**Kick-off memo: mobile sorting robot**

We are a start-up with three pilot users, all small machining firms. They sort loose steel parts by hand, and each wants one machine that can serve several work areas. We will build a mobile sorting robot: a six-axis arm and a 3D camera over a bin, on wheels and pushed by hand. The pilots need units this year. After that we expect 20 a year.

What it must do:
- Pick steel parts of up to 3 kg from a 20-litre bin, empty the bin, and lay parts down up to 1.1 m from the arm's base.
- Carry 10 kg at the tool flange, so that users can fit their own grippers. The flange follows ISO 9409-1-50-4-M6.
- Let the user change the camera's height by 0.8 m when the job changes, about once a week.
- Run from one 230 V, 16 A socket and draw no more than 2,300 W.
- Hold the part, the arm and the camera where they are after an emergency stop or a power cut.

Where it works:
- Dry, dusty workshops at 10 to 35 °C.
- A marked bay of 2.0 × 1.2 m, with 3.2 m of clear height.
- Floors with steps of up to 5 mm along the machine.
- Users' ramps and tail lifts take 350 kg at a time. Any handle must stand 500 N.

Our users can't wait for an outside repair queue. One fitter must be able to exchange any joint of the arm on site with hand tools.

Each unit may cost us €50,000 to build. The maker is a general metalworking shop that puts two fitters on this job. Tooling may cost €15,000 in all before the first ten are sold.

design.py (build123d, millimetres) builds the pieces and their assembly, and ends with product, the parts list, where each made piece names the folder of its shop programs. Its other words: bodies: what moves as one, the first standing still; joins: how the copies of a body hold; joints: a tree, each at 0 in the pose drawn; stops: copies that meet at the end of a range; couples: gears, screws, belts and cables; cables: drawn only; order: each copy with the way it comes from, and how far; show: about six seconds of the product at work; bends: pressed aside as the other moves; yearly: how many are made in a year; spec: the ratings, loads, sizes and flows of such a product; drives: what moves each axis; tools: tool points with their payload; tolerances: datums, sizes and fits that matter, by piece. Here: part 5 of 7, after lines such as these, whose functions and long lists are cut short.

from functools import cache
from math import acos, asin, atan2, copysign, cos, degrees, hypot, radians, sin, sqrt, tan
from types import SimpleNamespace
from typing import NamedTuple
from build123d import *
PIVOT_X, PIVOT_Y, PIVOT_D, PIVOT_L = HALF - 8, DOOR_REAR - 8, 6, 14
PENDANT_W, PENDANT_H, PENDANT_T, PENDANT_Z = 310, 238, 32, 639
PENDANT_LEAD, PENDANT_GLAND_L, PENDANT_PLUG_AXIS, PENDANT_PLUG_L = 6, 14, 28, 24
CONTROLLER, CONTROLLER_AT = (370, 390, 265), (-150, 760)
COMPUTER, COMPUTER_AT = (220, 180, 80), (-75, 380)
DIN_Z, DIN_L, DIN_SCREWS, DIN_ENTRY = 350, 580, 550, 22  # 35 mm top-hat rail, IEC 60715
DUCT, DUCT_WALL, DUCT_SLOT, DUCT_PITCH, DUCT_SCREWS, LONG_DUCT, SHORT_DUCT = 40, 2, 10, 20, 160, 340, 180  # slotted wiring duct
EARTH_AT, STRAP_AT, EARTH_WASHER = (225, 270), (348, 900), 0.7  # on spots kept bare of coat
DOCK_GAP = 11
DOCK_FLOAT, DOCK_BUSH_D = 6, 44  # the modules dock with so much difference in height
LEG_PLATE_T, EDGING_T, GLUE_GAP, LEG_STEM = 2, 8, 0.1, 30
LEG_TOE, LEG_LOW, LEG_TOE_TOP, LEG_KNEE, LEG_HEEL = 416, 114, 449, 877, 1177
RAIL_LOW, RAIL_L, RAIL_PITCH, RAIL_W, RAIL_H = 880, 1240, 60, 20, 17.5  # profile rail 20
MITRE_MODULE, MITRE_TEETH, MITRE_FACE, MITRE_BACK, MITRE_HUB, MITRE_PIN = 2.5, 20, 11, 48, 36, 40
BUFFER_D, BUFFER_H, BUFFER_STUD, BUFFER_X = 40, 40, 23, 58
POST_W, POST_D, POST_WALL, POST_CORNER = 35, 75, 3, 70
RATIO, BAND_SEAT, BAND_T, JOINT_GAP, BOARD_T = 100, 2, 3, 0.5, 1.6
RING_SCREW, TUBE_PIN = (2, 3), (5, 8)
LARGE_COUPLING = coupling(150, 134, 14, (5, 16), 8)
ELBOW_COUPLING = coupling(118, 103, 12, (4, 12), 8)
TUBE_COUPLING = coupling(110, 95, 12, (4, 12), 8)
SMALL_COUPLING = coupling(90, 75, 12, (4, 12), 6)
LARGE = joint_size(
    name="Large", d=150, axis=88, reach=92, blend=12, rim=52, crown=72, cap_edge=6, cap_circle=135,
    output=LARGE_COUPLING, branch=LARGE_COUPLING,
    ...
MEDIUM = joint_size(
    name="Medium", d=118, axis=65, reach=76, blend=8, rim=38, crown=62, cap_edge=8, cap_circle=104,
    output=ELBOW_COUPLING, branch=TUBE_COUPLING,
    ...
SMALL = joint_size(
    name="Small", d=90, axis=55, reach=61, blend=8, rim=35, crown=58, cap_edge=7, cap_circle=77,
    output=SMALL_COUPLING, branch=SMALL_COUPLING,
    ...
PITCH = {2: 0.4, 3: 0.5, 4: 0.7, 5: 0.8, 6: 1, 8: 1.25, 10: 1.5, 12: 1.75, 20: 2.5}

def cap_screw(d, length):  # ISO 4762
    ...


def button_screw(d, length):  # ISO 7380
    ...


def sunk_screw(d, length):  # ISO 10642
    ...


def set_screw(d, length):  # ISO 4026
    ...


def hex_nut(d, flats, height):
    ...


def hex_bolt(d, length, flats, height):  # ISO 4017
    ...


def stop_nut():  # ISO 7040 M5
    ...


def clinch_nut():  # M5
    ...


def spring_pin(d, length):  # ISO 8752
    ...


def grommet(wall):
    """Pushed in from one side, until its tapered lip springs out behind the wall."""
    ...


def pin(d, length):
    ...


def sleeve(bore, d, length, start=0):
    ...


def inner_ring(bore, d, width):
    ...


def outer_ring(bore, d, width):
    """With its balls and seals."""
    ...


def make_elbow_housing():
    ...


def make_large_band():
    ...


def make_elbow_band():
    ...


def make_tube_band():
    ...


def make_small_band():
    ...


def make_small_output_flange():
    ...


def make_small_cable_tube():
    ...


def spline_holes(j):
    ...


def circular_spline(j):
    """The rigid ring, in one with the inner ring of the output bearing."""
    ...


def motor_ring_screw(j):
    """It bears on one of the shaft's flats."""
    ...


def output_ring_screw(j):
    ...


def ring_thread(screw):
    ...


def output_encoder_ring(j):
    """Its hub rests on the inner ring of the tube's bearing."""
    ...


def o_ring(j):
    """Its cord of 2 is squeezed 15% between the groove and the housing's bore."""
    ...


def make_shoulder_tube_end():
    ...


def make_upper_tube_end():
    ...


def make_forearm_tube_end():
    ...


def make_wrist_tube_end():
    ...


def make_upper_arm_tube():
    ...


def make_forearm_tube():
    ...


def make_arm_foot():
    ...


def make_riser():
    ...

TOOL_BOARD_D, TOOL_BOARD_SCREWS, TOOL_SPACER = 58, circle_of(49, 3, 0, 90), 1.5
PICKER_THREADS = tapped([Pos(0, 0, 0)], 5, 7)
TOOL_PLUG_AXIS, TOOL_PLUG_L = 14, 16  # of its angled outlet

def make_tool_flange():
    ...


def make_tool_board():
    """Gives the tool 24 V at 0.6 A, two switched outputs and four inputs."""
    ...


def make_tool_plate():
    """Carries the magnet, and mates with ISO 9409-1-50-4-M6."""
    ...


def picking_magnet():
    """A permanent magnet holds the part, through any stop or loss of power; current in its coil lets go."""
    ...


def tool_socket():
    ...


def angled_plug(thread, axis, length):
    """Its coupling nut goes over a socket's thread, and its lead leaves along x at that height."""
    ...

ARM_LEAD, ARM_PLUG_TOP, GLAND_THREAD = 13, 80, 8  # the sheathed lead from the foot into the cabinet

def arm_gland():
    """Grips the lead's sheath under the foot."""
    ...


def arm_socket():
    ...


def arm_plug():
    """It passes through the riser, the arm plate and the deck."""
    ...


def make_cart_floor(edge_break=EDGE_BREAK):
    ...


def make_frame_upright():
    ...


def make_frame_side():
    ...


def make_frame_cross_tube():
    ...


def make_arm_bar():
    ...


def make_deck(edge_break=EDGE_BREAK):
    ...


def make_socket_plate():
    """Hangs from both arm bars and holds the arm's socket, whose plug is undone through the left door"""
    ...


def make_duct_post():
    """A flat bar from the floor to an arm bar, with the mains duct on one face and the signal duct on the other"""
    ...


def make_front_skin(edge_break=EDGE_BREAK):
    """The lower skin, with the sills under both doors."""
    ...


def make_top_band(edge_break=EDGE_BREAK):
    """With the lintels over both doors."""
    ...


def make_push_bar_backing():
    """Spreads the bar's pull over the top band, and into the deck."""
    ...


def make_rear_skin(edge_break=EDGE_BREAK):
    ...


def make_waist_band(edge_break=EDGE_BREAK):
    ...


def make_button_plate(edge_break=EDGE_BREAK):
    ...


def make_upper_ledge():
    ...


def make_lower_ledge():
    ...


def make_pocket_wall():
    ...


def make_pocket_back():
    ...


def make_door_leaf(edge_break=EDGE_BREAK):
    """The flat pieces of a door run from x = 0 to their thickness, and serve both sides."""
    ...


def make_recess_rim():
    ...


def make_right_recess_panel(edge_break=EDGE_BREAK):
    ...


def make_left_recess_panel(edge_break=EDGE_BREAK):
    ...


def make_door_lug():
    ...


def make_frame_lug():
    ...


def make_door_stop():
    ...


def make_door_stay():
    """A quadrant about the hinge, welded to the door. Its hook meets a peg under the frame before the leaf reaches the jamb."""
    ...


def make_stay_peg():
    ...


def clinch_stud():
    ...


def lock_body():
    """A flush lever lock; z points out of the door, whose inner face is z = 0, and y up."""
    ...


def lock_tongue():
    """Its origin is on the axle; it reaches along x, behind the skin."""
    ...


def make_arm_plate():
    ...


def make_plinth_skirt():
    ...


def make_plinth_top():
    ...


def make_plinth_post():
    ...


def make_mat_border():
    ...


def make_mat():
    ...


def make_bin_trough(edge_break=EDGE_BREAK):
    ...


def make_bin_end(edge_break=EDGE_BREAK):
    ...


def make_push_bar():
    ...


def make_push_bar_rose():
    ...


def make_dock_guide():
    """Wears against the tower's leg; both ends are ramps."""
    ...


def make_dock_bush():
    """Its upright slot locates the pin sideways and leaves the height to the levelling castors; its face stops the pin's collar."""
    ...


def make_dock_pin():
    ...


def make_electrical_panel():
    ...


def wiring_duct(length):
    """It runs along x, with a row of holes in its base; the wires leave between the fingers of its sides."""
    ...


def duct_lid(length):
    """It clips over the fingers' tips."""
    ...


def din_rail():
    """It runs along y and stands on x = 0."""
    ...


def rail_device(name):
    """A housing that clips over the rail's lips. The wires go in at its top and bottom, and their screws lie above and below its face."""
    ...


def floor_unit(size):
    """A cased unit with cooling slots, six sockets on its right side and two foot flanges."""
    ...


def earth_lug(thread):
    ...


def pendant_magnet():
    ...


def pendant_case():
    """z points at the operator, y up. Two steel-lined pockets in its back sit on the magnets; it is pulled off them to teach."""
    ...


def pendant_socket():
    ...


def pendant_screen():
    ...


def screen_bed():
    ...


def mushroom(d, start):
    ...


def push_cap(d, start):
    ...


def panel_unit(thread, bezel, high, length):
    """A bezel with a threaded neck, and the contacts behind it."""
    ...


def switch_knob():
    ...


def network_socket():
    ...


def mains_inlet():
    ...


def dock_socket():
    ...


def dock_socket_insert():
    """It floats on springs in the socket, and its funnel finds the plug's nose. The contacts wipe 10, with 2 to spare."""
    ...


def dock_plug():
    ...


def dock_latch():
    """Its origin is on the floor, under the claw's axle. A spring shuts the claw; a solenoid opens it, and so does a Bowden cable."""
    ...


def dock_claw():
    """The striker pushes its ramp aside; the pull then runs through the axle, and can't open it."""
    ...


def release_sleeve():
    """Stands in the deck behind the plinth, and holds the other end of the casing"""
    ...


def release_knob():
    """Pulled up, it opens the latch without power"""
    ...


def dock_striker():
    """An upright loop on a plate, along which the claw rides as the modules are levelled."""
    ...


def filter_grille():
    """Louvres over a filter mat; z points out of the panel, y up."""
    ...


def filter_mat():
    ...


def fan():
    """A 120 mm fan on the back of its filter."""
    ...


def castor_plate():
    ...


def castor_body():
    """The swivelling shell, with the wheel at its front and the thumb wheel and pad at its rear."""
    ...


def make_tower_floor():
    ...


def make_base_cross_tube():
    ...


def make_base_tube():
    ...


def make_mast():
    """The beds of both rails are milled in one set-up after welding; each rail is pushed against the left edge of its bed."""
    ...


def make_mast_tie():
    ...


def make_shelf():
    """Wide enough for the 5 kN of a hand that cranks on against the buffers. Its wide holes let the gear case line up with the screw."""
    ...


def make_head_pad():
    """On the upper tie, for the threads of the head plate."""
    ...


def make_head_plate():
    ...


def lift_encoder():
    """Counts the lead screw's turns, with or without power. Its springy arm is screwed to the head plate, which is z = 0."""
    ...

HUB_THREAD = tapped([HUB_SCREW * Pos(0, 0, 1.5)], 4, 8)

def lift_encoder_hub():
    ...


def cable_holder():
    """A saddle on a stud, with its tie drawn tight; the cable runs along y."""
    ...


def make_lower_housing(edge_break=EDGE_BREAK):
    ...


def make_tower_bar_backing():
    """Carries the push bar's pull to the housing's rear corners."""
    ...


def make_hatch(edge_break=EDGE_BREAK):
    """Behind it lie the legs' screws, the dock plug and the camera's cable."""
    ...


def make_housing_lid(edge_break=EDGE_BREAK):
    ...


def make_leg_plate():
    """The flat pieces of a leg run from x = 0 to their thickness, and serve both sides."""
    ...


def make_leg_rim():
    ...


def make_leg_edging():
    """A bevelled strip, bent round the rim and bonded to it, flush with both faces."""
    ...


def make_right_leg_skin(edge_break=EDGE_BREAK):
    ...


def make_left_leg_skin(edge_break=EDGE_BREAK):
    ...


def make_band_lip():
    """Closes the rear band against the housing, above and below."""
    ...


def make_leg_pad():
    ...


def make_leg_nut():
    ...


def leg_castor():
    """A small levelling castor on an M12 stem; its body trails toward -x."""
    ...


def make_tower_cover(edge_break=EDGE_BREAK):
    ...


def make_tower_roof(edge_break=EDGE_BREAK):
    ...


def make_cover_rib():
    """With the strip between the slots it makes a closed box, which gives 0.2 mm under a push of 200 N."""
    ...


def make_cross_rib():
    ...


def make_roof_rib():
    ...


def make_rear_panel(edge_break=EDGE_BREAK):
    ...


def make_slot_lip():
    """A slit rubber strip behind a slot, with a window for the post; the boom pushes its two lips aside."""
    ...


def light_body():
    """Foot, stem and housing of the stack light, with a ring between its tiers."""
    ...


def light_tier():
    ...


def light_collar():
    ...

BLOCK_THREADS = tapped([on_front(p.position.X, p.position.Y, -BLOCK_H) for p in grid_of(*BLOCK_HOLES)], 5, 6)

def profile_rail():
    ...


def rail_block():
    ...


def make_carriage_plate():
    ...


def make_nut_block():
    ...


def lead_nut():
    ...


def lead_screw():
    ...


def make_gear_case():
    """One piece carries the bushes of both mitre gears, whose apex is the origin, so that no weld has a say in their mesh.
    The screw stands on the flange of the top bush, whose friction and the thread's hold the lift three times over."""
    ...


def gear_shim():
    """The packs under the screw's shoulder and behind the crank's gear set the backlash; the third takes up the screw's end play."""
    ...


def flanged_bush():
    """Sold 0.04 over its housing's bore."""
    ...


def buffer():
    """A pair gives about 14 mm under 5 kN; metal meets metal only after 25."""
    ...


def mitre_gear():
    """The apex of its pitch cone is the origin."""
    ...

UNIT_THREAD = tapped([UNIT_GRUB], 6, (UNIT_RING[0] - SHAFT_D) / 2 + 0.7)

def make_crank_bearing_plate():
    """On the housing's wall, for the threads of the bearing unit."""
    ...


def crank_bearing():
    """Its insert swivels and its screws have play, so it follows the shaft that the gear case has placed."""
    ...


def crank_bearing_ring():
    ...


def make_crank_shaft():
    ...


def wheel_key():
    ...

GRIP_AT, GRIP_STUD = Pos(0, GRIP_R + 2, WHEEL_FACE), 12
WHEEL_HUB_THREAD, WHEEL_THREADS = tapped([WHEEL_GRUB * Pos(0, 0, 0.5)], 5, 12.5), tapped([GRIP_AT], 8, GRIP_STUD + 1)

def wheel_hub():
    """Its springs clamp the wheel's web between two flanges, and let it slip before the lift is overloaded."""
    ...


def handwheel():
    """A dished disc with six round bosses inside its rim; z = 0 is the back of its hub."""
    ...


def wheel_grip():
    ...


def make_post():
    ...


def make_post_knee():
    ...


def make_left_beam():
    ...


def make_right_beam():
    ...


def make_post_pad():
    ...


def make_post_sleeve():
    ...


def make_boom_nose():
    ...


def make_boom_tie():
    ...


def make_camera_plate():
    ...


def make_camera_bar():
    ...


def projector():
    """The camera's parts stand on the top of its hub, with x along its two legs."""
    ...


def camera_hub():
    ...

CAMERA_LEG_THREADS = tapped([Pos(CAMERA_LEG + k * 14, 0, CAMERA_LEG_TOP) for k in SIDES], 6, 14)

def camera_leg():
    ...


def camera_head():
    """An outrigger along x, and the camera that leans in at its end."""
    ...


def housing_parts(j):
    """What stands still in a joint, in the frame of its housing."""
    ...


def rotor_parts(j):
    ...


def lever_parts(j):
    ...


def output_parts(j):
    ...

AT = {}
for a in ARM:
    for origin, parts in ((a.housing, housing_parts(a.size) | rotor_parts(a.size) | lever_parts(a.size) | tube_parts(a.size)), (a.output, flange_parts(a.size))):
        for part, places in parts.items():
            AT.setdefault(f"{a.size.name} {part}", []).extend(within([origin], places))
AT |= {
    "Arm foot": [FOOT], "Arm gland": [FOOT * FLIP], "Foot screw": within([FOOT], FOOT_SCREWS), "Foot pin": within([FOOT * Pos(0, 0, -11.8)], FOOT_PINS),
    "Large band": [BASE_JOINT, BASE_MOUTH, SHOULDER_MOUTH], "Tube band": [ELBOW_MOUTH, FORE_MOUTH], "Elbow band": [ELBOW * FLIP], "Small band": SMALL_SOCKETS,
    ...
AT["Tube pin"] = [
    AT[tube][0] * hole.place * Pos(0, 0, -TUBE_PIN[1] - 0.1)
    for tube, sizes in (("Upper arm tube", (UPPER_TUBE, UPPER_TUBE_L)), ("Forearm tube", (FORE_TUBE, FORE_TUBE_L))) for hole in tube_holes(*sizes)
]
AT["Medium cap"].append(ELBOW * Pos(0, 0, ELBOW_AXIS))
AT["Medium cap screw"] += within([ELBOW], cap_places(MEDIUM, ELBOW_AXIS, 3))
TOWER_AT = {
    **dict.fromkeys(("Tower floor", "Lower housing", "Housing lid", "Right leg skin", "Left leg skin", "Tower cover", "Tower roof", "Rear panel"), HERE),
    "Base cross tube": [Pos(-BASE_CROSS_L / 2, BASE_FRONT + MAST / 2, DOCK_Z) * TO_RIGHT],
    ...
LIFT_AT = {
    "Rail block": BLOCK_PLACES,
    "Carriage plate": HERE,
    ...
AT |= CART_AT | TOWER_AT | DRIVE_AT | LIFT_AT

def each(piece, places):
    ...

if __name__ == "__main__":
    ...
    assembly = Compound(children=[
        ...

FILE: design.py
        *each(circular_spline(SMALL), AT["Small circular spline"]),  # Small circular spline
        *each(make_small_output_flange(), AT["Small output flange"]),  # Small output flange
        *each(make_small_cable_tube(), AT["Small cable tube"]),  # Small cable tube
        *each(output_encoder_ring(SMALL), AT["Small output encoder ring"]),  # Small output encoder ring
        *each(o_ring(SMALL), AT["Small wiper ring"]),  # Small wiper ring
        *each(cap_screw(*SMALL.out_screw), AT["Small output screw"]),  # Small output screw
        *each(pin(SMALL.out_screw[0], 2 * SMALL.web), AT["Small output pin"]),  # Small output pin
        *each(outer_ring(*SMALL.tube_bearing), AT["Small tube bearing outer ring"]),  # Small tube bearing outer ring
        *each(inner_ring(*SMALL.tube_bearing), AT["Small tube bearing inner ring"]),  # Small tube bearing inner ring
        *each(set_screw(*RING_SCREW), AT["Small motor ring screw"]),  # Small motor ring screw
        *each(set_screw(*RING_SCREW), AT["Small output ring screw"]),  # Small output ring screw
        AT["Arm foot"][0] * make_arm_foot(),  # Arm foot-1
        AT["Arm gland"][0] * arm_gland(),  # Arm gland-1
        *each(cap_screw(8, 25), AT["Foot screw"]),  # Foot screw
        *each(pin(8, 20), AT["Foot pin"]),  # Foot pin
        *each(make_large_band(), AT["Large band"]),  # Large band
        *each(make_tube_band(), AT["Tube band"]),  # Tube band
        AT["Elbow band"][0] * make_elbow_band(),  # Elbow band-1
        *each(make_small_band(), AT["Small band"]),  # Small band
        *each(sunk_screw(*LARGE_COUPLING.screw), AT["Large coupling screw"]),  # Large coupling screw
        *each(sunk_screw(*TUBE_COUPLING.screw), AT["Tube coupling screw"]),  # Tube coupling screw
        *each(sunk_screw(*ELBOW_COUPLING.screw), AT["Elbow coupling screw"]),  # Elbow coupling screw
        *each(sunk_screw(*SMALL_COUPLING.screw), AT["Small coupling screw"]),  # Small coupling screw
        AT["Shoulder tube end"][0] * make_shoulder_tube_end(),  # Shoulder tube end-1
        AT["Upper arm tube"][0] * make_upper_arm_tube(),  # Upper arm tube-1
        AT["Upper tube end"][0] * make_upper_tube_end(),  # Upper tube end-1
        AT["Forearm tube end"][0] * make_forearm_tube_end(),  # Forearm tube end-1
        AT["Forearm tube"][0] * make_forearm_tube(),  # Forearm tube-1
        AT["Wrist tube end"][0] * make_wrist_tube_end(),  # Wrist tube end-1
        AT["Elbow housing"][0] * make_elbow_housing(),  # Elbow housing-1
        AT["Tool flange"][0] * make_tool_flange(),  # Tool flange-1
        AT["Tool socket"][0] * tool_socket(),  # Tool socket-1
        AT["Picking magnet"][0] * picking_magnet(),  # Picking magnet-1
        AT["Picking magnet screw"][0] * sunk_screw(5, 12),  # Picking magnet screw-1
        AT["Tool plate"][0] * make_tool_plate(),  # Tool plate-1
        *each(button_screw(6, 12), AT["Tool plate screw"]),  # Tool plate screw
        AT["Tool pin"][0] * pin(6, 10),  # Tool pin-1
        AT["Tool plug"][0] * angled_plug(8, TOOL_PLUG_AXIS, TOOL_PLUG_L),  # Tool plug-1
        AT["Tool board"][0] * make_tool_board(),  # Tool board-1
        *each(sleeve(3.3, 6, TOOL_SPACER), AT["Tool board spacer"]),  # Tool board spacer
        *each(button_screw(3, 8), AT["Tool board screw"]),  # Tool board screw
        *each(spring_pin(*TUBE_PIN), AT["Tube pin"]),  # Tube pin
        AT["Cart floor"][0] * make_cart_floor(),  # Cart floor-1
        AT["Deck"][0] * make_deck(),  # Deck-1
        AT["Front skin"][0] * make_front_skin(),  # Front skin-1
        AT["Top band"][0] * make_top_band(),  # Top band-1
        AT["Rear skin"][0] * make_rear_skin(),  # Rear skin-1
        AT["Waist band"][0] * make_waist_band(),  # Waist band-1
        AT["Upper ledge"][0] * make_upper_ledge(),  # Upper ledge-1
        AT["Lower ledge"][0] * make_lower_ledge(),  # Lower ledge-1
        AT["Electrical panel"][0] * make_electrical_panel(),  # Electrical panel-1
        AT["Push bar backing"][0] * make_push_bar_backing(),  # Push bar backing-1
        AT["Socket plate"][0] * make_socket_plate(),  # Socket plate-1
        AT["Duct post"][0] * make_duct_post(),  # Duct post-1
        *each(wiring_duct(LONG_DUCT), AT["Long duct"]),  # Long duct
        *each(wiring_duct(SHORT_DUCT), AT["Short duct"]),  # Short duct
        *each(duct_lid(LONG_DUCT), AT["Long duct lid"]),  # Long duct lid
        *each(duct_lid(SHORT_DUCT), AT["Short duct lid"]),  # Short duct lid
        *each(button_screw(4, 6), AT["Duct screw"]),  # Duct screw
        AT["Arm socket"][0] * arm_socket(),  # Arm socket-1
        AT["Arm plug"][0] * arm_plug(),  # Arm plug-1
        *each(make_frame_upright(), AT["Frame upright"]),  # Frame upright
        *each(make_frame_side(), AT["Frame side"]),  # Frame side
        *each(make_frame_cross_tube(), AT["Frame cross tube"]),  # Frame cross tube
        *each(make_arm_bar(), AT["Arm bar"]),  # Arm bar
        AT["Pocket wall"][0] * make_pocket_wall(),  # Pocket wall-1
        AT["Pocket back"][0] * make_pocket_back(),  # Pocket back-1
        *each(make_frame_lug(), AT["Frame lug"]),  # Frame lug
        *each(make_door_stop(), AT["Door stop"]),  # Door stop
        *each(make_door_stay(), AT["Door stay"]),  # Door stay
        *each(make_stay_peg(), AT["Stay peg"]),  # Stay peg
        *each(pin(PIVOT_D, PIVOT_L), AT["Hinge pin"]),  # Hinge pin
        *each(make_dock_bush(), AT["Dock bush"]),  # Dock bush
        *each(make_door_leaf(), AT["Door leaf"]),  # Door leaf
        *each(make_recess_rim(), AT["Recess rim"]),  # Recess rim
        *each(make_door_lug(), AT["Door lug"]),  # Door lug
        AT["Right recess panel"][0] * make_right_recess_panel(),  # Right recess panel-1
        AT["Left recess panel"][0] * make_left_recess_panel(),  # Left recess panel-1
        *each(lock_body(), AT["Door lock"]),  # Door lock
        *each(lock_tongue(), AT["Lock tongue"]),  # Lock tongue
        *each(clinch_stud(), AT["Lock stud"]),  # Lock stud
        *each(hex_nut(4, 7, 3.2), AT["Lock nut"]),  # Lock nut
        *each(clinch_stud(), AT["Earth stud"]),  # Earth stud
        *each(earth_lug(4), AT["Door earth lug"]),  # Door earth lug
        *each(hex_nut(4, 7, 3.2), AT["Earth nut"]),  # Earth nut
        *each(castor_plate(), AT["Castor plate"]),  # Castor plate
        *each(castor_body(), AT["Castor"]),  # Castor
        *each(hex_bolt(8, 16, 13, 5.3), AT["Castor bolt"]),  # Castor bolt
        AT["Arm plate"][0] * make_arm_plate(),  # Arm plate-1
        *each(cap_screw(10, 40), AT["Arm plate screw"]),  # Arm plate screw
        AT["Riser"][0] * make_riser(),  # Riser-1
        *each(sunk_screw(8, 35), AT["Riser screw"]),  # Riser screw
        *each(pin(8, 20), AT["Riser pin"]),  # Riser pin
        AT["Plinth skirt"][0] * make_plinth_skirt(),  # Plinth skirt-1
        AT["Plinth top"][0] * make_plinth_top(),  # Plinth top-1
        *each(make_plinth_post(), AT["Plinth post"]),  # Plinth post
        *each(cap_screw(6, 12), AT["Plinth screw"]),  # Plinth screw
        AT["Mat"][0] * make_mat(),  # Mat-1
        AT["Mat border"][0] * make_mat_border(),  # Mat border-1
        AT["Bin trough"][0] * make_bin_trough(),  # Bin trough-1
        *each(make_bin_end(), AT["Bin end"]),  # Bin end
        *each(make_push_bar(), AT["Push bar"]),  # Push bar
        *each(make_push_bar_rose(), AT["Push bar rose"]),  # Push bar rose
        *each(cap_screw(8, 20), AT["Push bar screw"]),  # Push bar screw
        *each(make_dock_guide(), AT["Dock guide"]),  # Dock guide
        *each(sunk_screw(5, 16), AT["Guide screw"]),  # Guide screw
        *each(stop_nut(), AT["Guide nut"]),  # Guide nut
        AT["Pendant"][0] * pendant_case(),  # Pendant-1
        AT["Pendant screen bed"][0] * screen_bed(),  # Pendant screen bed-1
        AT["Pendant screen"][0] * pendant_screen(),  # Pendant screen-1
        AT["Pendant stop button"][0] * mushroom(30, PENDANT_T),  # Pendant stop button-1
        AT["Pendant power button"][0] * push_cap(16, PENDANT_T),  # Pendant power button-1
        *each(pendant_magnet(), AT["Pendant magnet"]),  # Pendant magnet
        *each(sunk_screw(5, 12), AT["Pendant screw"]),  # Pendant screw
        *each(clinch_nut(), AT["Pendant nut"]),  # Pendant nut
        AT["Pendant socket"][0] * pendant_socket(),  # Pendant socket-1

        AT["Pendant socket nut"][0] * hex_nut(12, 17, 4),  # Pendant socket nut-1
        AT["Pendant plug"][0] * angled_plug(12, PENDANT_PLUG_AXIS, PENDANT_PLUG_L),  # Pendant plug-1
        AT["Main switch"][0] * panel_unit(22, 48, 6, 50),  # Main switch-1
        AT["Main switch knob"][0] * switch_knob(),  # Main switch knob-1
        AT["Reset button"][0] * panel_unit(22, 29, 6, 45),  # Reset button-1
        AT["Reset button cap"][0] * push_cap(21, 6),  # Reset button cap-1
        AT["Emergency stop button"][0] * panel_unit(22, 30, 6, 45),  # Emergency stop button-1
        AT["Emergency stop head"][0] * mushroom(40, 6),  # Emergency stop head-1
        AT["Network socket"][0] * network_socket(),  # Network socket-1
        AT["Mains inlet"][0] * mains_inlet(),  # Mains inlet-1
        AT["Button plate"][0] * make_button_plate(),  # Button plate-1
        *each(hex_nut(22, 27, 4), AT["Panel nut"]),  # Panel nut
        AT["Dock socket"][0] * dock_socket(),  # Dock socket-1
        AT["Dock socket insert"][0] * dock_socket_insert(),  # Dock socket insert-1
        AT["Dock socket nut"][0] * hex_nut(50, 60, 5),  # Dock socket nut-1
        *each(hex_nut(32, 41, 5), AT["Socket nut"]),  # Socket nut
        AT["Dock switch"][0] * panel_unit(12, 17, DOCK_GAP - 2, 40),  # Dock switch-1
        AT["Dock switch nut"][0] * hex_nut(12, 17, 4),  # Dock switch nut-1
        AT["Dock latch"][0] * dock_latch(),  # Dock latch-1
        AT["Dock claw"][0] * dock_claw(),  # Dock claw-1
        *each(cap_screw(6, 10), AT["Latch screw"]),  # Latch screw
        AT["Release sleeve"][0] * release_sleeve(),  # Release sleeve-1
        AT["Release knob"][0] * release_knob(),  # Release knob-1
        AT["Release nut"][0] * hex_nut(12, 17, 4),  # Release nut-1
        *each(cable_holder(), AT["Bowden holder"]),  # Bowden holder
        AT["Inlet grille"][0] * filter_grille(),  # Inlet grille-1
        AT["Inlet filter mat"][0] * filter_mat(),  # Inlet filter mat-1
        AT["Fan"][0] * fan(),  # Fan-1
        AT["Outlet grille"][0] * filter_grille(),  # Outlet grille-1
        AT["Outlet filter mat"][0] * filter_mat(),  # Outlet filter mat-1
        AT["Arm controller"][0] * floor_unit(CONTROLLER),  # Arm controller-1
        AT["Vision computer"][0] * floor_unit(COMPUTER),  # Vision computer-1
        *each(cap_screw(6, 10), AT["Floor screw"]),  # Floor screw
        *each(earth_lug(6), AT["Earth lug"]),  # Earth lug
        *each(sleeve(6.4, 11, EARTH_WASHER), AT["Earth washer"]),  # Earth washer
        AT["Device rail"][0] * din_rail(),  # Device rail-1
        *each(button_screw(5, 8), AT["Device rail screw"]),  # Device rail screw
        *each(clinch_nut(), AT["Device rail nut"]),  # Device rail nut
        AT["Earth terminal"][0] * rail_device("Earth terminal"),  # Earth terminal-1
        AT["Breaker"][0] * rail_device("Breaker"),  # Breaker-1
        AT["Mains filter"][0] * rail_device("Mains filter"),  # Mains filter-1
        AT["Power supply"][0] * rail_device("Power supply"),  # Power supply-1
        AT["Terminal block"][0] * rail_device("Terminal block"),  # Terminal block-1
        AT["Safety relay"][0] * rail_device("Safety relay"),  # Safety relay-1
        AT["Bus breaker"][0] * rail_device("Bus breaker"),  # Bus breaker-1
        AT["Contactor"][0] * rail_device("Contactor"),  # Contactor-1
        AT["Second contactor"][0] * rail_device("Second contactor"),  # Second contactor-1
        AT["Tower floor"][0] * make_tower_floor(),  # Tower floor-1
        AT["Lower housing"][0] * make_lower_housing(),  # Lower housing-1
        AT["Housing lid"][0] * make_housing_lid(),  # Housing lid-1
        AT["Right leg skin"][0] * make_right_leg_skin(),  # Right leg skin-1
        AT["Left leg skin"][0] * make_left_leg_skin(),  # Left leg skin-1
        AT["Tower cover"][0] * make_tower_cover(),  # Tower cover-1
        AT["Tower roof"][0] * make_tower_roof(),  # Tower roof-1
        AT["Rear panel"][0] * make_rear_panel(),  # Rear panel-1
        AT["Base cross tube"][0] * make_base_cross_tube(),  # Base cross tube-1
        *each(make_base_tube(), AT["Base tube"]),  # Base tube
        *each(make_mast(), AT["Mast"]),  # Mast
        *each(make_mast_tie(), AT["Mast tie"]),  # Mast tie
        AT["Shelf"][0] * make_shelf(),  # Shelf-1
        AT["Crank bearing plate"][0] * make_crank_bearing_plate(),  # Crank bearing plate-1
        AT["Cover rib"][0] * make_cover_rib(),  # Cover rib-1
        AT["Cross rib"][0] * make_cross_rib(),  # Cross rib-1
        AT["Roof rib"][0] * make_roof_rib(),  # Roof rib-1
        *each(make_dock_pin(), AT["Dock pin"]),  # Dock pin
        AT["Dock plug"][0] * dock_plug(),  # Dock plug-1
        *each(make_leg_plate(), AT["Leg plate"]),  # Leg plate
        *each(make_leg_rim(), AT["Leg rim"]),  # Leg rim
        *each(make_leg_edging(), AT["Leg edging"]),  # Leg edging
        *each(make_leg_pad(), AT["Leg pad"]),  # Leg pad
        *each(cap_screw(8, 12), AT["Leg screw"]),  # Leg screw
        AT["Tower bar backing"][0] * make_tower_bar_backing(),  # Tower bar backing-1
        AT["Hatch"][0] * make_hatch(),  # Hatch-1
        *each(clinch_nut(), AT["Hatch nut"]),  # Hatch nut
        *each(button_screw(5, 8), AT["Hatch screw"]),  # Hatch screw
        AT["Dock striker"][0] * dock_striker(),  # Dock striker-1
        *each(button_screw(6, 16), AT["Striker screw"]),  # Striker screw
        *each(cable_holder(), AT["Cable holder"]),  # Cable holder
        *each(make_band_lip(), AT["Band lip"]),  # Band lip
        *each(make_leg_nut(), AT["Leg nut"]),  # Leg nut
        *each(leg_castor(), AT["Leg castor"]),  # Leg castor
        *each(profile_rail(), AT["Lift rail"]),  # Lift rail
        *each(cap_screw(5, 16), AT["Rail screw"]),  # Rail screw
        AT["Gear case"][0] * make_gear_case(),  # Gear case-1
        *each(sleeve(8.4, 16, 1.6), AT["Case washer"]),  # Case washer
        *each(cap_screw(8, 35), AT["Case screw"]),  # Case screw
        AT["Crank bearing"][0] * crank_bearing(),  # Crank bearing-1
        *each(cap_screw(10, 20), AT["Crank bearing screw"]),  # Crank bearing screw
        *each(flanged_bush(), AT["Bush"]),  # Bush
        AT["Head pad"][0] * make_head_pad(),  # Head pad-1
        AT["Head plate"][0] * make_head_plate(),  # Head plate-1
        *each(cap_screw(10, 25), AT["Head plate screw"]),  # Head plate screw
        *each(buffer(), AT["Buffer"]),  # Buffer
        *each(make_slot_lip(), AT["Slot lip"]),  # Slot lip
        *each(button_screw(5, 8), AT["Cover screw"]),  # Cover screw
        *each(button_screw(5, 10), AT["Rear panel screw"]),  # Rear panel screw
        *each(clinch_nut(), AT["Rear panel nut"]),  # Rear panel nut
        AT["Stack light"][0] * light_body(),  # Stack light-1
        AT["Stack light collar"][0] * light_collar(),  # Stack light collar-1
        AT["Green lamp"][0] * light_tier(),  # Green lamp-1
        AT["Blue lamp"][0] * light_tier(),  # Blue lamp-1
        AT["Amber lamp"][0] * light_tier(),  # Amber lamp-1
        AT["Lead screw"][0] * lead_screw(),  # Lead screw-1
        AT["Lift encoder"][0] * lift_encoder(),  # Lift encoder-1
        AT["Lift encoder hub"][0] * lift_encoder_hub(),  # Lift encoder hub-1
        AT["Hub screw"][0] * set_screw(4, 6),  # Hub screw-1
        AT["Lift encoder screw"][0] * button_screw(5, 10),  # Lift encoder screw-1
        *each(mitre_gear(), AT["Mitre gear"]),  # Mitre gear
        *each(spring_pin(5, MITRE_HUB - 1), AT["Gear pin"]),  # Gear pin
        *each(gear_shim(), AT["Gear shim"]),  # Gear shim
        AT["Screw shim"][0] * gear_shim(),  # Screw shim-1
        AT["Crank bearing ring"][0] * crank_bearing_ring(),  # Crank bearing ring-1
        AT["Crank bearing grub"][0] * set_screw(6, 6),  # Crank bearing grub-1
        AT["Wheel grub"][0] * set_screw(5, 12),  # Wheel grub-1
        AT["Crank shaft"][0] * make_crank_shaft(),  # Crank shaft-1
        AT["Wheel key"][0] * wheel_key(),  # Wheel key-1
        AT["Wheel hub"][0] * wheel_hub(),  # Wheel hub-1
        AT["Handwheel"][0] * handwheel(),  # Handwheel-1
        AT["Handwheel grip"][0] * wheel_grip(),  # Handwheel grip-1
        AT["Wheel washer"][0] * sleeve(5.3, 22, 2),  # Wheel washer-1
        AT["Wheel screw"][0] * button_screw(5, 12),  # Wheel screw-1
        *each(rail_block(), AT["Rail block"]),  # Rail block
        AT["Carriage plate"][0] * make_carriage_plate(),  # Carriage plate-1
        *each(cap_screw(5, 20), AT["Block screw"]),  # Block screw
        AT["Nut block"][0] * make_nut_block(),  # Nut block-1
        *each(cap_screw(6, 25), AT["Nut block screw"]),  # Nut block screw
        AT["Lead nut"][0] * lead_nut(),  # Lead nut-1
        *each(cap_screw(5, 20), AT["Lead nut screw"]),  # Lead nut screw
        *each(make_post(), AT["Post"]),  # Post
        *each(make_post_knee(), AT["Post knee"]),  # Post knee
        AT["Right beam"][0] * make_right_beam(),  # Right beam-1
        AT["Left beam"][0] * make_left_beam(),  # Left beam-1
        *each(cap_screw(8, 25), AT["Post screw"]),  # Post screw
        AT["Boom grommet"][0] * grommet(POST_WALL),  # Boom grommet-1
        *each(make_post_pad(), AT["Post pad"]),  # Post pad
        *each(make_post_sleeve(), AT["Post sleeve"]),  # Post sleeve
        *each(button_screw(5, 12), AT["Sleeve screw"]),  # Sleeve screw
        AT["Boom nose"][0] * make_boom_nose(),  # Boom nose-1
        AT["Boom tie"][0] * make_boom_tie(),  # Boom tie-1
        AT["Camera plate"][0] * make_camera_plate(),  # Camera plate-1
        *each(cap_screw(8, 16), AT["Camera plate screw"]),  # Camera plate screw
        AT["Camera bar"][0] * make_camera_bar(),  # Camera bar-1
        *each(sunk_screw(6, 20), AT["Camera screw"]),  # Camera screw
        AT["Projector"][0] * projector(),  # Projector-1
        AT["Camera hub"][0] * camera_hub(),  # Camera hub-1
        *each(camera_leg(), AT["Camera leg"]),  # Camera leg
        *each(camera_head(), AT["Camera head"]),  # Camera head
    ])


# ---------------------------------------------------------------- pieces
WHITE, BLUE, CAP_BLUE, GRAPHITE, DARK = "#e2e2e2 paint", "#2f5c96 paint", "#6f97d2 paint", "#4c4c4e paint", "#3c3c3e paint"
STEEL, SHEET, ALLOY, CASTING = "mild steel S235", "steel DC01", "aluminium 6061-T6", "aluminium A356"


def made(material, finish, *names, **more):
    return {name: {"folder": name.lower().replace(" ", "_"), "material": material, "finish": finish, **more} for name in names}


def standard(size, *names):
    return {name: {"bought": size} for name in names}


def bought(what, material, finish, grams, **more):
    return {"bought": what, "material": material, "finish": finish, "grams": grams, **more}


def female(holes):
    return [{"male": False, "d": h.d, "pitch": PITCH[h.d], "from": h.place.position, "to": (h.place * Pos(0, 0, -h.depth)).position} for h in holes]


def thread(male, d, pitch, start, end):
    return [{"male": male, "d": d, "pitch": pitch, "from": [0, 0, start], "to": [0, 0, end]}]


THIN_BEARING_KN = {10: 0.85, 12: 0.92, 17: 1, 20: 1.4, 30: 2.9}  # by bore


def joint_pieces(j):
    gear = f"strain wave reducer, high-torque hat type with crossed roller bearing, size {j.gear}, {RATIO} to 1, {j.gear_nm} N m average load"
    motor = f"frameless torque motor {j.stator} x {j.stack_l}, bore {j.rotor}, {j.motor_nm} N m, 48 V"
    brake = f"spring-applied brake with hand release, thin hollow type, {j.brake_nm} N m, 48 V"
    wave = f"wave spring washer for a bearing of {j.bearing[1]}, bore {j.wave_bore}, strip {j.wave_t}, {j.wave_free} high when free"
    thin = lambda sizes: "thin section bearing {} x {} x {}, radial, sealed, {} kN".format(*sizes, THIN_BEARING_KN[sizes[0]])
    ring = lambda sizes, share: bought(thin(sizes), "bearing steel", "bright steel", round(share * 0.0044 * (sizes[1] ** 2 - sizes[0] ** 2) * sizes[2], 1))
    rotor_ring = lambda share: {"bought": "BEARING 6805"} if j is MEDIUM else ring(j.bearing, share)
    encoder = lambda d, bits, grams, screw: bought(
        f"magnetic encoder ring {d} on a hub, absolute {bits} bit", "stainless steel", "blackened steel", grams, threads=female(ring_thread(screw))
    )
    named = lambda *parts: [f"{j.name} {part}" for part in parts]
    units = {
        "flexspline": bought(gear, "alloy steel", "grey steel", round(0.45 * j.gear_grams)),
        "circular spline": bought(gear, "alloy steel", "bright steel", round(0.38 * j.gear_grams), threads=female(spline_holes(j))),
        "output bearing rollers": bought(gear, "bearing steel", "bright steel", round(0.02 * j.gear_grams)),
        "wave generator": bought(gear, "bearing steel", "bright steel", round(0.14 * j.gear_grams)),
        "stator": bought(motor, "electrical steel", "grey steel", round(0.5 * j.motor_grams)),
        "windings": bought(motor, "copper wire", "copper", round(0.25 * j.motor_grams)),
        "rotor": bought(motor, "steel and magnets", "nickel", round(0.25 * j.motor_grams)),
        "brake": bought(brake, "steel", "zinc steel", round(0.85 * j.brake_grams)),
        "brake disc": bought(brake, "steel", "blackened steel", round(0.15 * j.brake_grams)),
        "brake lever": bought(brake, "steel", "#a82c2c paint", round(j.brake_d / 25, 1)),
        "bearing outer ring": rotor_ring(0.6), "bearing inner ring": rotor_ring(0.4),
        "tube bearing outer ring": ring(j.tube_bearing, 0.6), "tube bearing inner ring": ring(j.tube_bearing, 0.4),
        "wave washer": bought(wave, "spring steel", "blackened steel", round(0.006 * (j.bearing[1] ** 2 - j.wave_bore ** 2) * j.wave_t, 1), flexible=True),
        "motor encoder ring": encoder(j.tracks[1], 17, j.tracks[1] // 2, motor_ring_screw(j)),
        "output encoder ring": encoder(j.tracks[0], 19, j.tracks[0] // 2, output_ring_screw(j)),
        **standard("ISO4026 M{}x{}".format(*RING_SCREW), "motor ring screw", "output ring screw"),
        "output pin": {"bought": f"ISO2338 {j.out_screw[0]}x{2 * j.web}"},
        "encoder reader": bought("magnetic encoder reader for two rings, 3.3 V, SPI", "plastic", "black plastic", 1),
        "wiper ring": {"bought": f"ORING {j.gear_d - 4}x2"},
        "lead sleeve": bought(f"insulating sleeve, bore {j.outlet - 1}, 7 long", "silicone glass", "white plastic", 0.1),
        "standoff": bought(
            f"brass board pillar M3, {j.standoff} high, with a stud of {j.stud}", "brass", "brass", 3,
            threads=thread(True, 3, 0.5, 0, -j.stud) + thread(False, 3, 0.5, j.standoff, j.standoff - 7),
        ),
        "gear screw": {"bought": "ISO4762 M{}x{}".format(*j.gear_screw)}, "output screw": {"bought": "ISO4762 M{}x{}".format(*j.out_screw)},
        "shield screw": {"bought": "ISO4762 M3x12"}, "board screw": {"bought": "ISO7380 M3x6"}, "cap screw": {"bought": "ISO7380 M3x10"},
    }
    return (
        made(CASTING, GRAPHITE, *named("housing")) | made("PA12", CAP_BLUE, *named("cap")) | made("FR4", "green plastic", *named("driver board"))
        | made(ALLOY, "aluminium", *named("output flange", "motor can", "end shield", "cable tube"))
        | made("alloy steel 42CrMo4", "steel", *named("rotor shaft")) | {f"{j.name} {part}": unit for part, unit in units.items()}
    )


PENDANT_UNIT = "teach pendant with 12 inch touch screen and emergency stop button, 24 V 12 W"
CAMERA_UNIT = "3D camera, structured light projector with four cameras, 24 V 90 W"
LIGHT_UNIT = "stack light, three LED tiers, 24 V 3 W"
CASTOR_UNIT = "levelling castor with plate 90 x 90, 500 kg"
LOCK_UNIT = "flush lever lock with tongue, 142 x 35"
FILTER_UNIT, FAN_UNIT = "louvred outlet filter 204 x 204, snap-in", "filter fan 204 x 204, snap-in, 24 V 5 W"
RAIL_UNIT = f"profile rail and carriage 20, standard, {RAIL_L} long, 17.8 kN"
SCREW_UNIT = "lead screw Tr24x5 left-hand with machined ends and bronze flange nut"
WHEEL_UNIT = "disc handwheel 200 with revolving grip, on a friction hub that slips at 16 N m, bore 15 with keyway and set screw thread"
BEARING_UNIT = "self-aligning ball bearing in a two-bolt flange, bore 15, bolts 90 apart"
SWITCH_UNIT, RESET_UNIT = "rotary main switch, two poles, 230 V 20 A", "push button 22 mm, green, 24 V, 1 NO"
STOP_UNIT = "latching emergency stop mushroom, 24 V, two break contacts"
LATCH_UNIT = "slam latch, spring shut, released by a 24 V 12 W solenoid or by a cable, 2 kN"
RELEASE_UNIT = "pull knob in a threaded sleeve M12, with its Bowden cable, for a latch"
DOCK_UNIT = f"blind-mating socket with an insert that floats {DOCK_FLOAT} mm each way, 24 V 10 A with Ethernet and signals"
ENCODER_UNIT = "absolute multi-turn encoder 58, blind hollow shaft 15, 24 V 1 W"
CONTACTOR_UNIT = "contactor with rail clip, two poles and a mirror contact, 48 V DC 63 A, coil 24 V"
NECK = {d: thread(True, d, pitch, 0, -14) for d, pitch in ((12, 1), (22, 1.5), (32, 1.5), (50, 1.5))}

# The gear and output screws are of class 12.9: by friction alone they hold twice a joint's peak torque.
PIECES = (
    joint_pieces(LARGE) | joint_pieces(MEDIUM) | joint_pieces(SMALL)
    | made(CASTING, GRAPHITE, "Elbow housing") | made(ALLOY, GRAPHITE, "Arm foot", "Riser")
    | made(ALLOY, "aluminium", "Tool plate") | made("FR4", "green plastic", "Tool board")
    | made("rubber EPDM", "#4c4c4e rubber", "Large band", "Tube band", "Elbow band", "Small band")
    | made(ALLOY, "chrome", "Shoulder tube end", "Upper tube end", "Forearm tube end", "Wrist tube end", "Upper arm tube", "Forearm tube", "Tool flange")
    | made(
        STEEL, WHITE, "Cart floor", "Deck", "Frame upright", "Frame side", "Frame cross tube", "Arm bar", "Pocket wall", "Frame lug", "Door lug", "Dock bush",
        "Door stop", "Tower floor", "Base cross tube", "Base tube", "Mast", "Mast tie", "Shelf", "Crank bearing plate",
        "Push bar backing", "Head pad", "Door stay", "Stay peg", "Socket plate", "Duct post", "Tower bar backing",
    )
    | made(
        SHEET, WHITE, "Front skin", "Top band", "Rear skin", "Waist band", "Upper ledge", "Lower ledge", "Pocket back", "Door leaf", "Recess rim",
        "Right recess panel", "Left recess panel", "Lower housing", "Housing lid", "Tower cover", "Tower roof", "Rear panel",
        "Hatch", "Cover rib", "Cross rib", "Roof rib",
    )
    | made("aluminium 5052-H32", WHITE, "Plinth skirt", "Plinth top") | made(ALLOY, WHITE, "Plinth post")
    | made(SHEET, BLUE, "Right leg skin", "Left leg skin", "Leg rim", "Band lip") | made(ALLOY, BLUE, "Leg edging")
    | made(STEEL, BLUE, "Leg plate", "Leg pad", "Leg nut", "Post sleeve")
    | made(STEEL, GRAPHITE, "Post", "Post knee", "Right beam", "Left beam", "Post pad", "Boom nose", "Boom tie", "Camera plate")
    | made(STEEL, "zinc steel", "Arm plate", "Head plate") | made("galvanised steel DX51D", "zinc steel", "Electrical panel")
    | made("aluminium 5052-H32", DARK, "Bin trough", "Bin end") | made("rubber NBR", "#454547 rubber", "Mat", "Mat border")
    | made("rubber EPDM", "black rubber", "Slot lip", flexible=True)
    | made("stainless steel 304", "chrome", "Push bar", "Push bar rose") | made("acetal (POM)", "white plastic", "Dock guide")
    | made("steel C45", "steel", "Crank shaft") | made("steel C45", "blackened steel", "Dock pin", threads=thread(True, 8, 1.25, -2, -12))
    | made(ALLOY, "aluminium", "Gear case", "Carriage plate", "Nut block", "Button plate") | made(ALLOY, GRAPHITE, "Camera bar")
    | standard("ISO4762 M5x16", "Rail screw") | standard("ISO4762 M8x35", "Case screw") | standard("ISO7089 M8", "Case washer")
    | standard("ISO4762 M5x20", "Lead nut screw", "Block screw")
    | standard("ISO7380 M6x16", "Striker screw") | standard("ISO4762 M6x10", "Floor screw", "Latch screw") | standard("ISO4762 M6x12", "Plinth screw")
    | standard("ISO4762 M6x25", "Nut block screw") | standard("ISO4762 M8x12", "Leg screw") | standard("ISO4017 M8x16", "Castor bolt")
    | standard("ISO4762 M8x16", "Camera plate screw") | standard("ISO4762 M8x20", "Push bar screw")
    | standard("ISO4762 M8x25", "Foot screw", "Post screw") | standard("ISO4762 M10x25", "Head plate screw")
    | standard("ISO4762 M10x40", "Arm plate screw") | standard("ISO4762 M10x20", "Crank bearing screw")
    | standard("ISO10642 M4x12", "Tube coupling screw", "Elbow coupling screw", "Small coupling screw")
    | standard("ISO10642 M5x16", "Large coupling screw", "Guide screw") | standard("ISO10642 M6x20", "Camera screw")
    | standard("ISO10642 M8x35", "Riser screw") | standard("ISO10642 M5x12", "Picking magnet screw", "Pendant screw")
    | standard("ISO7380 M3x8", "Tool board screw") | standard("ISO7380 M6x12", "Tool plate screw")
    | standard("ISO7380 M5x8", "Device rail screw", "Cover screw", "Hatch screw")
    | standard("ISO7380 M5x10", "Rear panel screw", "Lift encoder screw") | standard("ISO7380 M5x12", "Wheel screw", "Sleeve screw")
    | standard("ISO4032 M4", "Lock nut", "Earth nut") | standard("ISO7040 M5", "Guide nut")
    | standard("CLINCH M5", "Device rail nut", "Hatch nut", "Pendant nut", "Rear panel nut")
    | standard("STUD M4x10", "Lock stud", "Earth stud") | standard("ISO2338 8x20", "Foot pin", "Riser pin") | standard("ISO2338 6x10", "Tool pin")
    | standard("ISO4026 M4x6", "Hub screw") | standard("ISO4026 M5x12", "Wheel grub") | standard("ISO4026 M6x6", "Crank bearing grub")
    | standard("ISO7380 M4x6", "Duct screw")
) | {
    "Hinge pin": bought("half-length grooved pin ISO 8745 6 x 14", "steel", "zinc steel", 3),
    "Gear pin": bought("slotted spring pin ISO 8752 5 x 35, heavy duty, 17.54 kN", "spring steel", "blackened steel", 3.2),
    "Tube pin": bought("slotted spring pin ISO 8752 5 x 8, heavy duty, 17.54 kN", "stainless steel", "steel", 0.7),
    "Tool socket": bought("M8 panel socket, 8 poles, 30 V 1.5 A", "brass", "nickel", 5, threads=thread(True, 8, 1, 0, -9) + thread(True, 8, 1, 3, 8)),
    "Tool plug": bought("M8 angled plug with coupling nut, 8 poles, 30 V 1.5 A", "brass", "black plastic", 8, threads=thread(False, 8, 1, 3, 8)),
    "Tool board spacer": bought("solder-on board spacer, bore 3.3, 1.5 high", "brass", "tin", 0.3),
    "Arm gland": bought("cable gland M20x1.5 for a lead of 13", "brass", "nickel", 35, threads=thread(True, 20, 1.5, 0, -GLAND_THREAD)),
    "Arm socket": bought("M32 keyed panel socket, 63 V 60 A with a data pair", "brass", "nickel", 130, threads=NECK[32] + thread(True, 32, 1.5, 10, 22)),
    "Arm plug": bought("M32 keyed plug with coupling nut, 63 V 60 A with a data pair", "brass", "nickel", 190, threads=thread(False, 32, 1.5, 10, 22)),
    "Picking magnet": bought(
        "permanent holding magnet 35 with release coil, 300 N without current, 24 V 4.6 W", "steel", "blackened steel", 190, threads=female(PICKER_THREADS)
    ),
    "Door lock": bought(LOCK_UNIT, "zinc die casting", DARK, 260),
    "Lock tongue": bought(LOCK_UNIT, "steel", "zinc steel", 45),
    "Castor plate": bought(CASTOR_UNIT, "steel", DARK, 550),
    "Castor": bought(CASTOR_UNIT, "aluminium", GRAPHITE, 900),
    "Leg castor": bought("levelling castor with stem M12, 150 kg", "aluminium", GRAPHITE, 480, threads=thread(True, 12, 1.75, LEG_LOW, LEG_LOW + LEG_STEM)),
    "Pendant": bought(PENDANT_UNIT, "plastic", "#d8d8d8 plastic", 1200),
    "Pendant magnet": bought("ferrite pot magnet 25 x 7, countersunk, 36 N", "steel", "zinc steel", 17),
    "Pendant socket": bought("M12 panel socket, 17 poles, 30 V 1.5 A", "brass", "nickel", 14, threads=NECK[12] + thread(True, 12, 1, 3, 8)),
    "Pendant plug": bought("M12 angled plug with coupling nut, 17 poles, 30 V 1.5 A", "brass", "black plastic", 22, threads=thread(False, 12, 1, 3, 8)),
    "Pendant screen": bought(PENDANT_UNIT, "glass", "#26365a plastic", 280),
    "Pendant screen bed": bought(PENDANT_UNIT, "foam", "black rubber", 2),
    "Pendant stop button": bought(PENDANT_UNIT, "plastic", "#a82c2c plastic", 15),
    "Pendant power button": bought(PENDANT_UNIT, "plastic", "#6d8a70 plastic", 3),
    "Main switch": bought(SWITCH_UNIT, "plastic", "#3c3c3e plastic", 90, threads=NECK[22]),
    "Main switch knob": bought(SWITCH_UNIT, "plastic", "#3c3c3e plastic", 15),
    "Reset button": bought(RESET_UNIT, "plastic", "chrome", 40, threads=NECK[22]),
    "Reset button cap": bought(RESET_UNIT, "plastic", "#2fa9a0 plastic", 2),
    "Emergency stop button": bought(STOP_UNIT, "plastic", "black plastic", 50, threads=NECK[22]),
    "Emergency stop head": bought(STOP_UNIT, "plastic", "#a82c2c plastic", 15),
    "Network socket": bought("RJ45 panel socket 22 mm", "plastic", "#5a5a5c plastic", 20, threads=NECK[22]),
    "Mains inlet": bought("locking mains inlet, 230 V 16 A, three poles", "plastic", "black plastic", 60, threads=NECK[32]),
    "Dock socket": bought(DOCK_UNIT, "plastic", "black plastic", 50, threads=NECK[50]),
    "Dock socket insert": bought(DOCK_UNIT, "plastic", "black plastic", 25),
    "Dock socket nut": bought("panel nut M50x1.5", "brass", "nickel", 48, threads=thread(False, 50, 1.5, 0, 5)),
    "Dock plug": bought("blind-mating plug, 24 V 10 A with Ethernet and signals", "plastic", "black plastic", 50, threads=NECK[32]),
    "Dock switch": bought("inductive proximity switch M12, 24 V", "brass", "nickel", 25, threads=NECK[12]),
    "Panel nut": bought("panel nut M22x1.5", "brass", "nickel", 8, threads=thread(False, 22, 1.5, 0, 4)),
    "Socket nut": bought("panel nut M32x1.5", "brass", "nickel", 25, threads=thread(False, 32, 1.5, 0, 5)),
    **dict.fromkeys(("Dock switch nut", "Pendant socket nut", "Release nut"), bought("panel nut M12x1", "brass", "nickel", 4, threads=thread(False, 12, 1, 0, 4))),
    "Release sleeve": bought(RELEASE_UNIT, "brass", "nickel", 30, threads=NECK[12]),
    "Release knob": bought(RELEASE_UNIT, "steel and plastic", "black plastic", 12),
    "Dock latch": bought(LATCH_UNIT, "steel", "zinc steel", 420),
    "Dock claw": bought(LATCH_UNIT, "steel", "zinc steel", 55),
    "Dock striker": bought("loop striker on a plate, for a slam latch, 2 kN", "steel", "zinc steel", 140),
    "Lift encoder": bought(ENCODER_UNIT, "aluminium", "aluminium", 260),
    "Lift encoder hub": bought(ENCODER_UNIT, "stainless steel", "steel", 60, threads=female(HUB_THREAD)),
    "Outlet grille": bought(FILTER_UNIT, "ABS", "#d4d4d4 plastic", 250),
    "Outlet filter mat": bought(FILTER_UNIT, "felt", "#707070 plastic", 40),
    "Inlet grille": bought(FAN_UNIT, "ABS", "#d4d4d4 plastic", 250),
    "Inlet filter mat": bought(FAN_UNIT, "felt", "#707070 plastic", 40),
    "Fan": bought(FAN_UNIT, "plastic", "black plastic", 260),
    "Arm controller": bought(
        "arm controller, 230 V 2000 W in, 48 V 40 A peak out, built-in braking chopper and resistor, CAN, safety inputs", "steel", "#8b8d90 paint", 15000
    ),
    "Vision computer": bought("fanless vision computer, 24 V 90 W", "aluminium", "#2e2e30 paint", 3500),
    "Earth lug": bought("ring terminal M6, 2.5 mm2, for the earth wire", "copper", "tin", 2),
    "Earth washer": bought("serrated lock washer DIN 6798 A 6.4", "spring steel", "zinc steel", 0.3),
    "Door earth lug": bought("ring terminal M4, 2.5 mm2, for the earth wire", "copper", "tin", 1.5),
    "Earth terminal": bought("earth terminal with rail clip, eight ways", "plastic", "green plastic", 70),
    "Device rail": bought(f"top-hat rail 35 x 7.5, {DIN_L} long", "steel", "zinc steel", 170),
    **{
        f"{name} duct{part}": bought(f"slotted wiring duct {DUCT} x {DUCT} with clip-on lid, {length} long", "PVC", "grey plastic", round(grams * length))
        for name, length in (("Long", LONG_DUCT), ("Short", SHORT_DUCT)) for part, grams in (("", 0.23), (" lid", 0.07))
    },
    "Bus breaker": bought("DC circuit breaker with rail clip, two poles linked in series, 125 V 32 A, curve C", "plastic", "white plastic", 240),
    "Breaker": bought("circuit breaker with rail clip, two poles, 230 V 16 A", "plastic", "white plastic", 230),
    "Mains filter": bought("mains filter with rail clip, 230 V 16 A", "steel", "zinc steel", 450),
    "Power supply": bought("power supply with rail clip, 230 V to 24 V 10 A, 240 W", "aluminium", "aluminium", 900),
    "Terminal block": bought("terminal block with rail clip, 24 V 20 A, five fused ways and their returns", "plastic", "grey plastic", 120),
    "Safety relay": bought("safety relay with rail clip, two channels, instant and delayed outputs, feedback loop, 24 V", "plastic", "yellow plastic", 190),
    **dict.fromkeys(("Contactor", "Second contactor"), bought(CONTACTOR_UNIT, "plastic", "grey plastic", 380)),
    "Lift rail": bought(RAIL_UNIT, "steel", "bright steel", 2740),
    "Rail block": bought(RAIL_UNIT, "steel", "bright steel", 300, threads=female(BLOCK_THREADS)),
    "Lead screw": bought(SCREW_UNIT, "steel", "steel", 3060),
    "Lead nut": bought(SCREW_UNIT, "bronze", "bronze", 340),
    "Bush": bought("flanged sintered bush 15 x 21 x 15, flange 27 x 3", "sintered bronze", "bronze", 21),
    "Buffer": bought("rubber buffer 40 x 40 with stud M8 x 23", "rubber", "black rubber", 90, threads=thread(True, 8, 1.25, 0, -BUFFER_STUD)),
    **dict.fromkeys(("Gear shim", "Screw shim"), bought("pack of shim rings 15 x 21, DIN 988, made up to suit in steps of 0.1", "steel", "steel", 1.2)),
    "Crank bearing": bought(BEARING_UNIT, "cast iron", "green paint", 400),
    "Crank bearing ring": bought(BEARING_UNIT, "bearing steel", "bright steel", 90, threads=female(UNIT_THREAD)),
    "Boom grommet": bought("push-in rubber grommet for a hole of 20, bore 15", "rubber", "black rubber", 2),
    **dict.fromkeys(
        ("Cable holder", "Bowden holder"), bought("screw-in cable tie mount M5, with its tie", "nylon", "black plastic", 2, threads=thread(True, 5, 0.8, 0, -6))
    ),
    "Mitre gear": bought(f"bevel gear, mitre, module {MITRE_MODULE}, {MITRE_TEETH} teeth, hardened", "steel C45", "blackened steel", 210),
    "Wheel key": bought("parallel key DIN 6885 A 5 x 5 x 18", "steel C45", "steel", 3),
    "Wheel washer": bought("end washer 5.3 x 22 x 2", "stainless steel", "chrome", 6),
    "Wheel hub": bought(WHEEL_UNIT, "steel", "zinc steel", 200, threads=female(WHEEL_HUB_THREAD)),
    "Handwheel": bought(WHEEL_UNIT, "phenolic", "#3c3c3e plastic", 900, threads=female(WHEEL_THREADS)),
    "Handwheel grip": bought(WHEEL_UNIT, "phenolic", "#303032 plastic", 110, threads=thread(True, 8, 1.25, 0, -GRIP_STUD)),
    "Stack light": bought(LIGHT_UNIT, "plastic", "#3c3c3e plastic", 160, threads=NECK[22]),
    "Stack light collar": bought(LIGHT_UNIT, "plastic", "white plastic", 20),
    "Green lamp": bought(LIGHT_UNIT, "plastic", "#22d422 plastic", 25),
    "Blue lamp": bought(LIGHT_UNIT, "plastic", "#12d8f4 plastic", 25),
    "Amber lamp": bought(LIGHT_UNIT, "plastic", "#ffb400 plastic", 25),
    "Projector": bought(CAMERA_UNIT, "aluminium", "#606062 paint", 3600),
    "Camera hub": bought(CAMERA_UNIT, "aluminium", "#606062 paint", 2200),
    "Camera leg": bought(CAMERA_UNIT, "aluminium", "#565658 paint", 700, threads=female(CAMERA_LEG_THREADS)),
    "Camera head": bought(CAMERA_UNIT, "aluminium", "#58585a paint", 1200),
}


# ---------------------------------------------------------------- bodies and joints
def copies(*names):
    return [f"{name}-{k + 1}" for name in names for k in range(len(AT[name]))]


def share(k, of, *names):
    """The k-th of so many equal shares of these pieces' copies."""
    return [copy for name in names for copy in copies(name)[k * len(AT[name]) // of:(k + 1) * len(AT[name]) // of]]


def right(*names):
    return share(0, 2, *names)


def left(*names):
    return share(1, 2, *names)


def inside(a, *parts):
    """The copies of these parts in joint a."""
    counts = housing_parts(a.size) | rotor_parts(a.size) | lever_parts(a.size) | output_parts(a.size)
    return [f"{a.size.name} {part}-{a.number * len(counts[part]) + k + 1}" for part in parts for k in range(len(counts[part]))]


def place_of(copy):
    name, _, number = copy.rpartition("-")
    return AT[name][int(number) - 1]


# Each coupling: its screws, then its band.
COUPLINGS = {
    "foot": (share(0, 3, "Large coupling screw"), ["Large band-1"]), "base": (share(1, 3, "Large coupling screw"), ["Large band-2"]),
    "shoulder": (share(2, 3, "Large coupling screw"), ["Large band-3"]), "upper arm": (right("Tube coupling screw"), ["Tube band-1"]),
    "elbow": (copies("Elbow coupling screw"), ["Elbow band-1"]), "forearm": (left("Tube coupling screw"), ["Tube band-2"]),
    **{f"wrist {k + 1}": (share(k, 4, "Small coupling screw"), [f"Small band-{k + 1}"]) for k in range(3)}, "tool": (share(3, 4, "Small coupling screw"), []),
}


def coupled(*names):
    return [copy for name in names for part in COUPLINGS[name] for copy in part]


DOOR_PARTS = ("Door leaf", "Recess rim", "Door lug", "Door stay", "Lock stud", "Door lock", "Lock nut", "Earth stud", "Door earth lug", "Earth nut")
PENDANT_PARTS = copies("Pendant", "Pendant screen bed", "Pendant screen", "Pendant stop button", "Pendant power button")
EXHAUST = copies("Outlet grille", "Outlet filter mat")
TOWER_CASTOR_PARTS = share(2, 3, "Castor plate", "Castor bolt")

BODIES = {
    "cart": [],
    "shoulder link": coupled("base"),
    "upper arm": coupled("shoulder", "upper arm") + copies("Shoulder tube end", "Upper arm tube", "Upper tube end") + share(0, 2, "Tube pin"),
    "forearm": coupled("elbow", "forearm", "wrist 1") + copies("Elbow housing", "Forearm tube end", "Forearm tube", "Wrist tube end")
    + left("Medium cap", "Medium cap screw") + share(1, 2, "Tube pin"),
    "first wrist link": coupled("wrist 2"),
    "second wrist link": coupled("wrist 3"),
    "tool": coupled("tool") + copies("Tool flange", "Tool socket", "Tool board", "Tool board spacer", "Tool board screw")
    + copies("Tool plate", "Tool pin", "Tool plate screw", "Picking magnet", "Picking magnet screw", "Tool plug"),
    "right door": right(*DOOR_PARTS) + copies("Right recess panel"), "left door": left(*DOOR_PARTS) + copies("Left recess panel") + EXHAUST,
    "right tongue": right("Lock tongue"), "left tongue": left("Lock tongue"), "pendant": PENDANT_PARTS, "dock claw": copies("Dock claw"),
    "release knob": copies("Release knob"),
    "tower": copies(*TOWER_AT) + TOWER_CASTOR_PARTS + ["Panel nut-5", "Socket nut-2"] + left("Push bar", "Push bar rose", "Push bar screw"),
    "crank": copies("Crank shaft", "Wheel key", "Wheel hub", "Handwheel", "Handwheel grip", "Wheel washer", "Wheel screw", "Wheel grub")
    + copies("Crank bearing ring", "Crank bearing grub") + left("Mitre gear", "Gear pin", "Gear shim"),
    "lift screw": copies("Lead screw", "Lift encoder hub", "Hub screw", "Screw shim") + right("Mitre gear", "Gear pin", "Gear shim"),
    "camera carriage": copies(*LIFT_AT),
    **{f"castor {k}": [castor] for k, castor in enumerate(copies("Castor"), 1)},
}
JOINTS, COUPLES, DRIVES = [], [], []
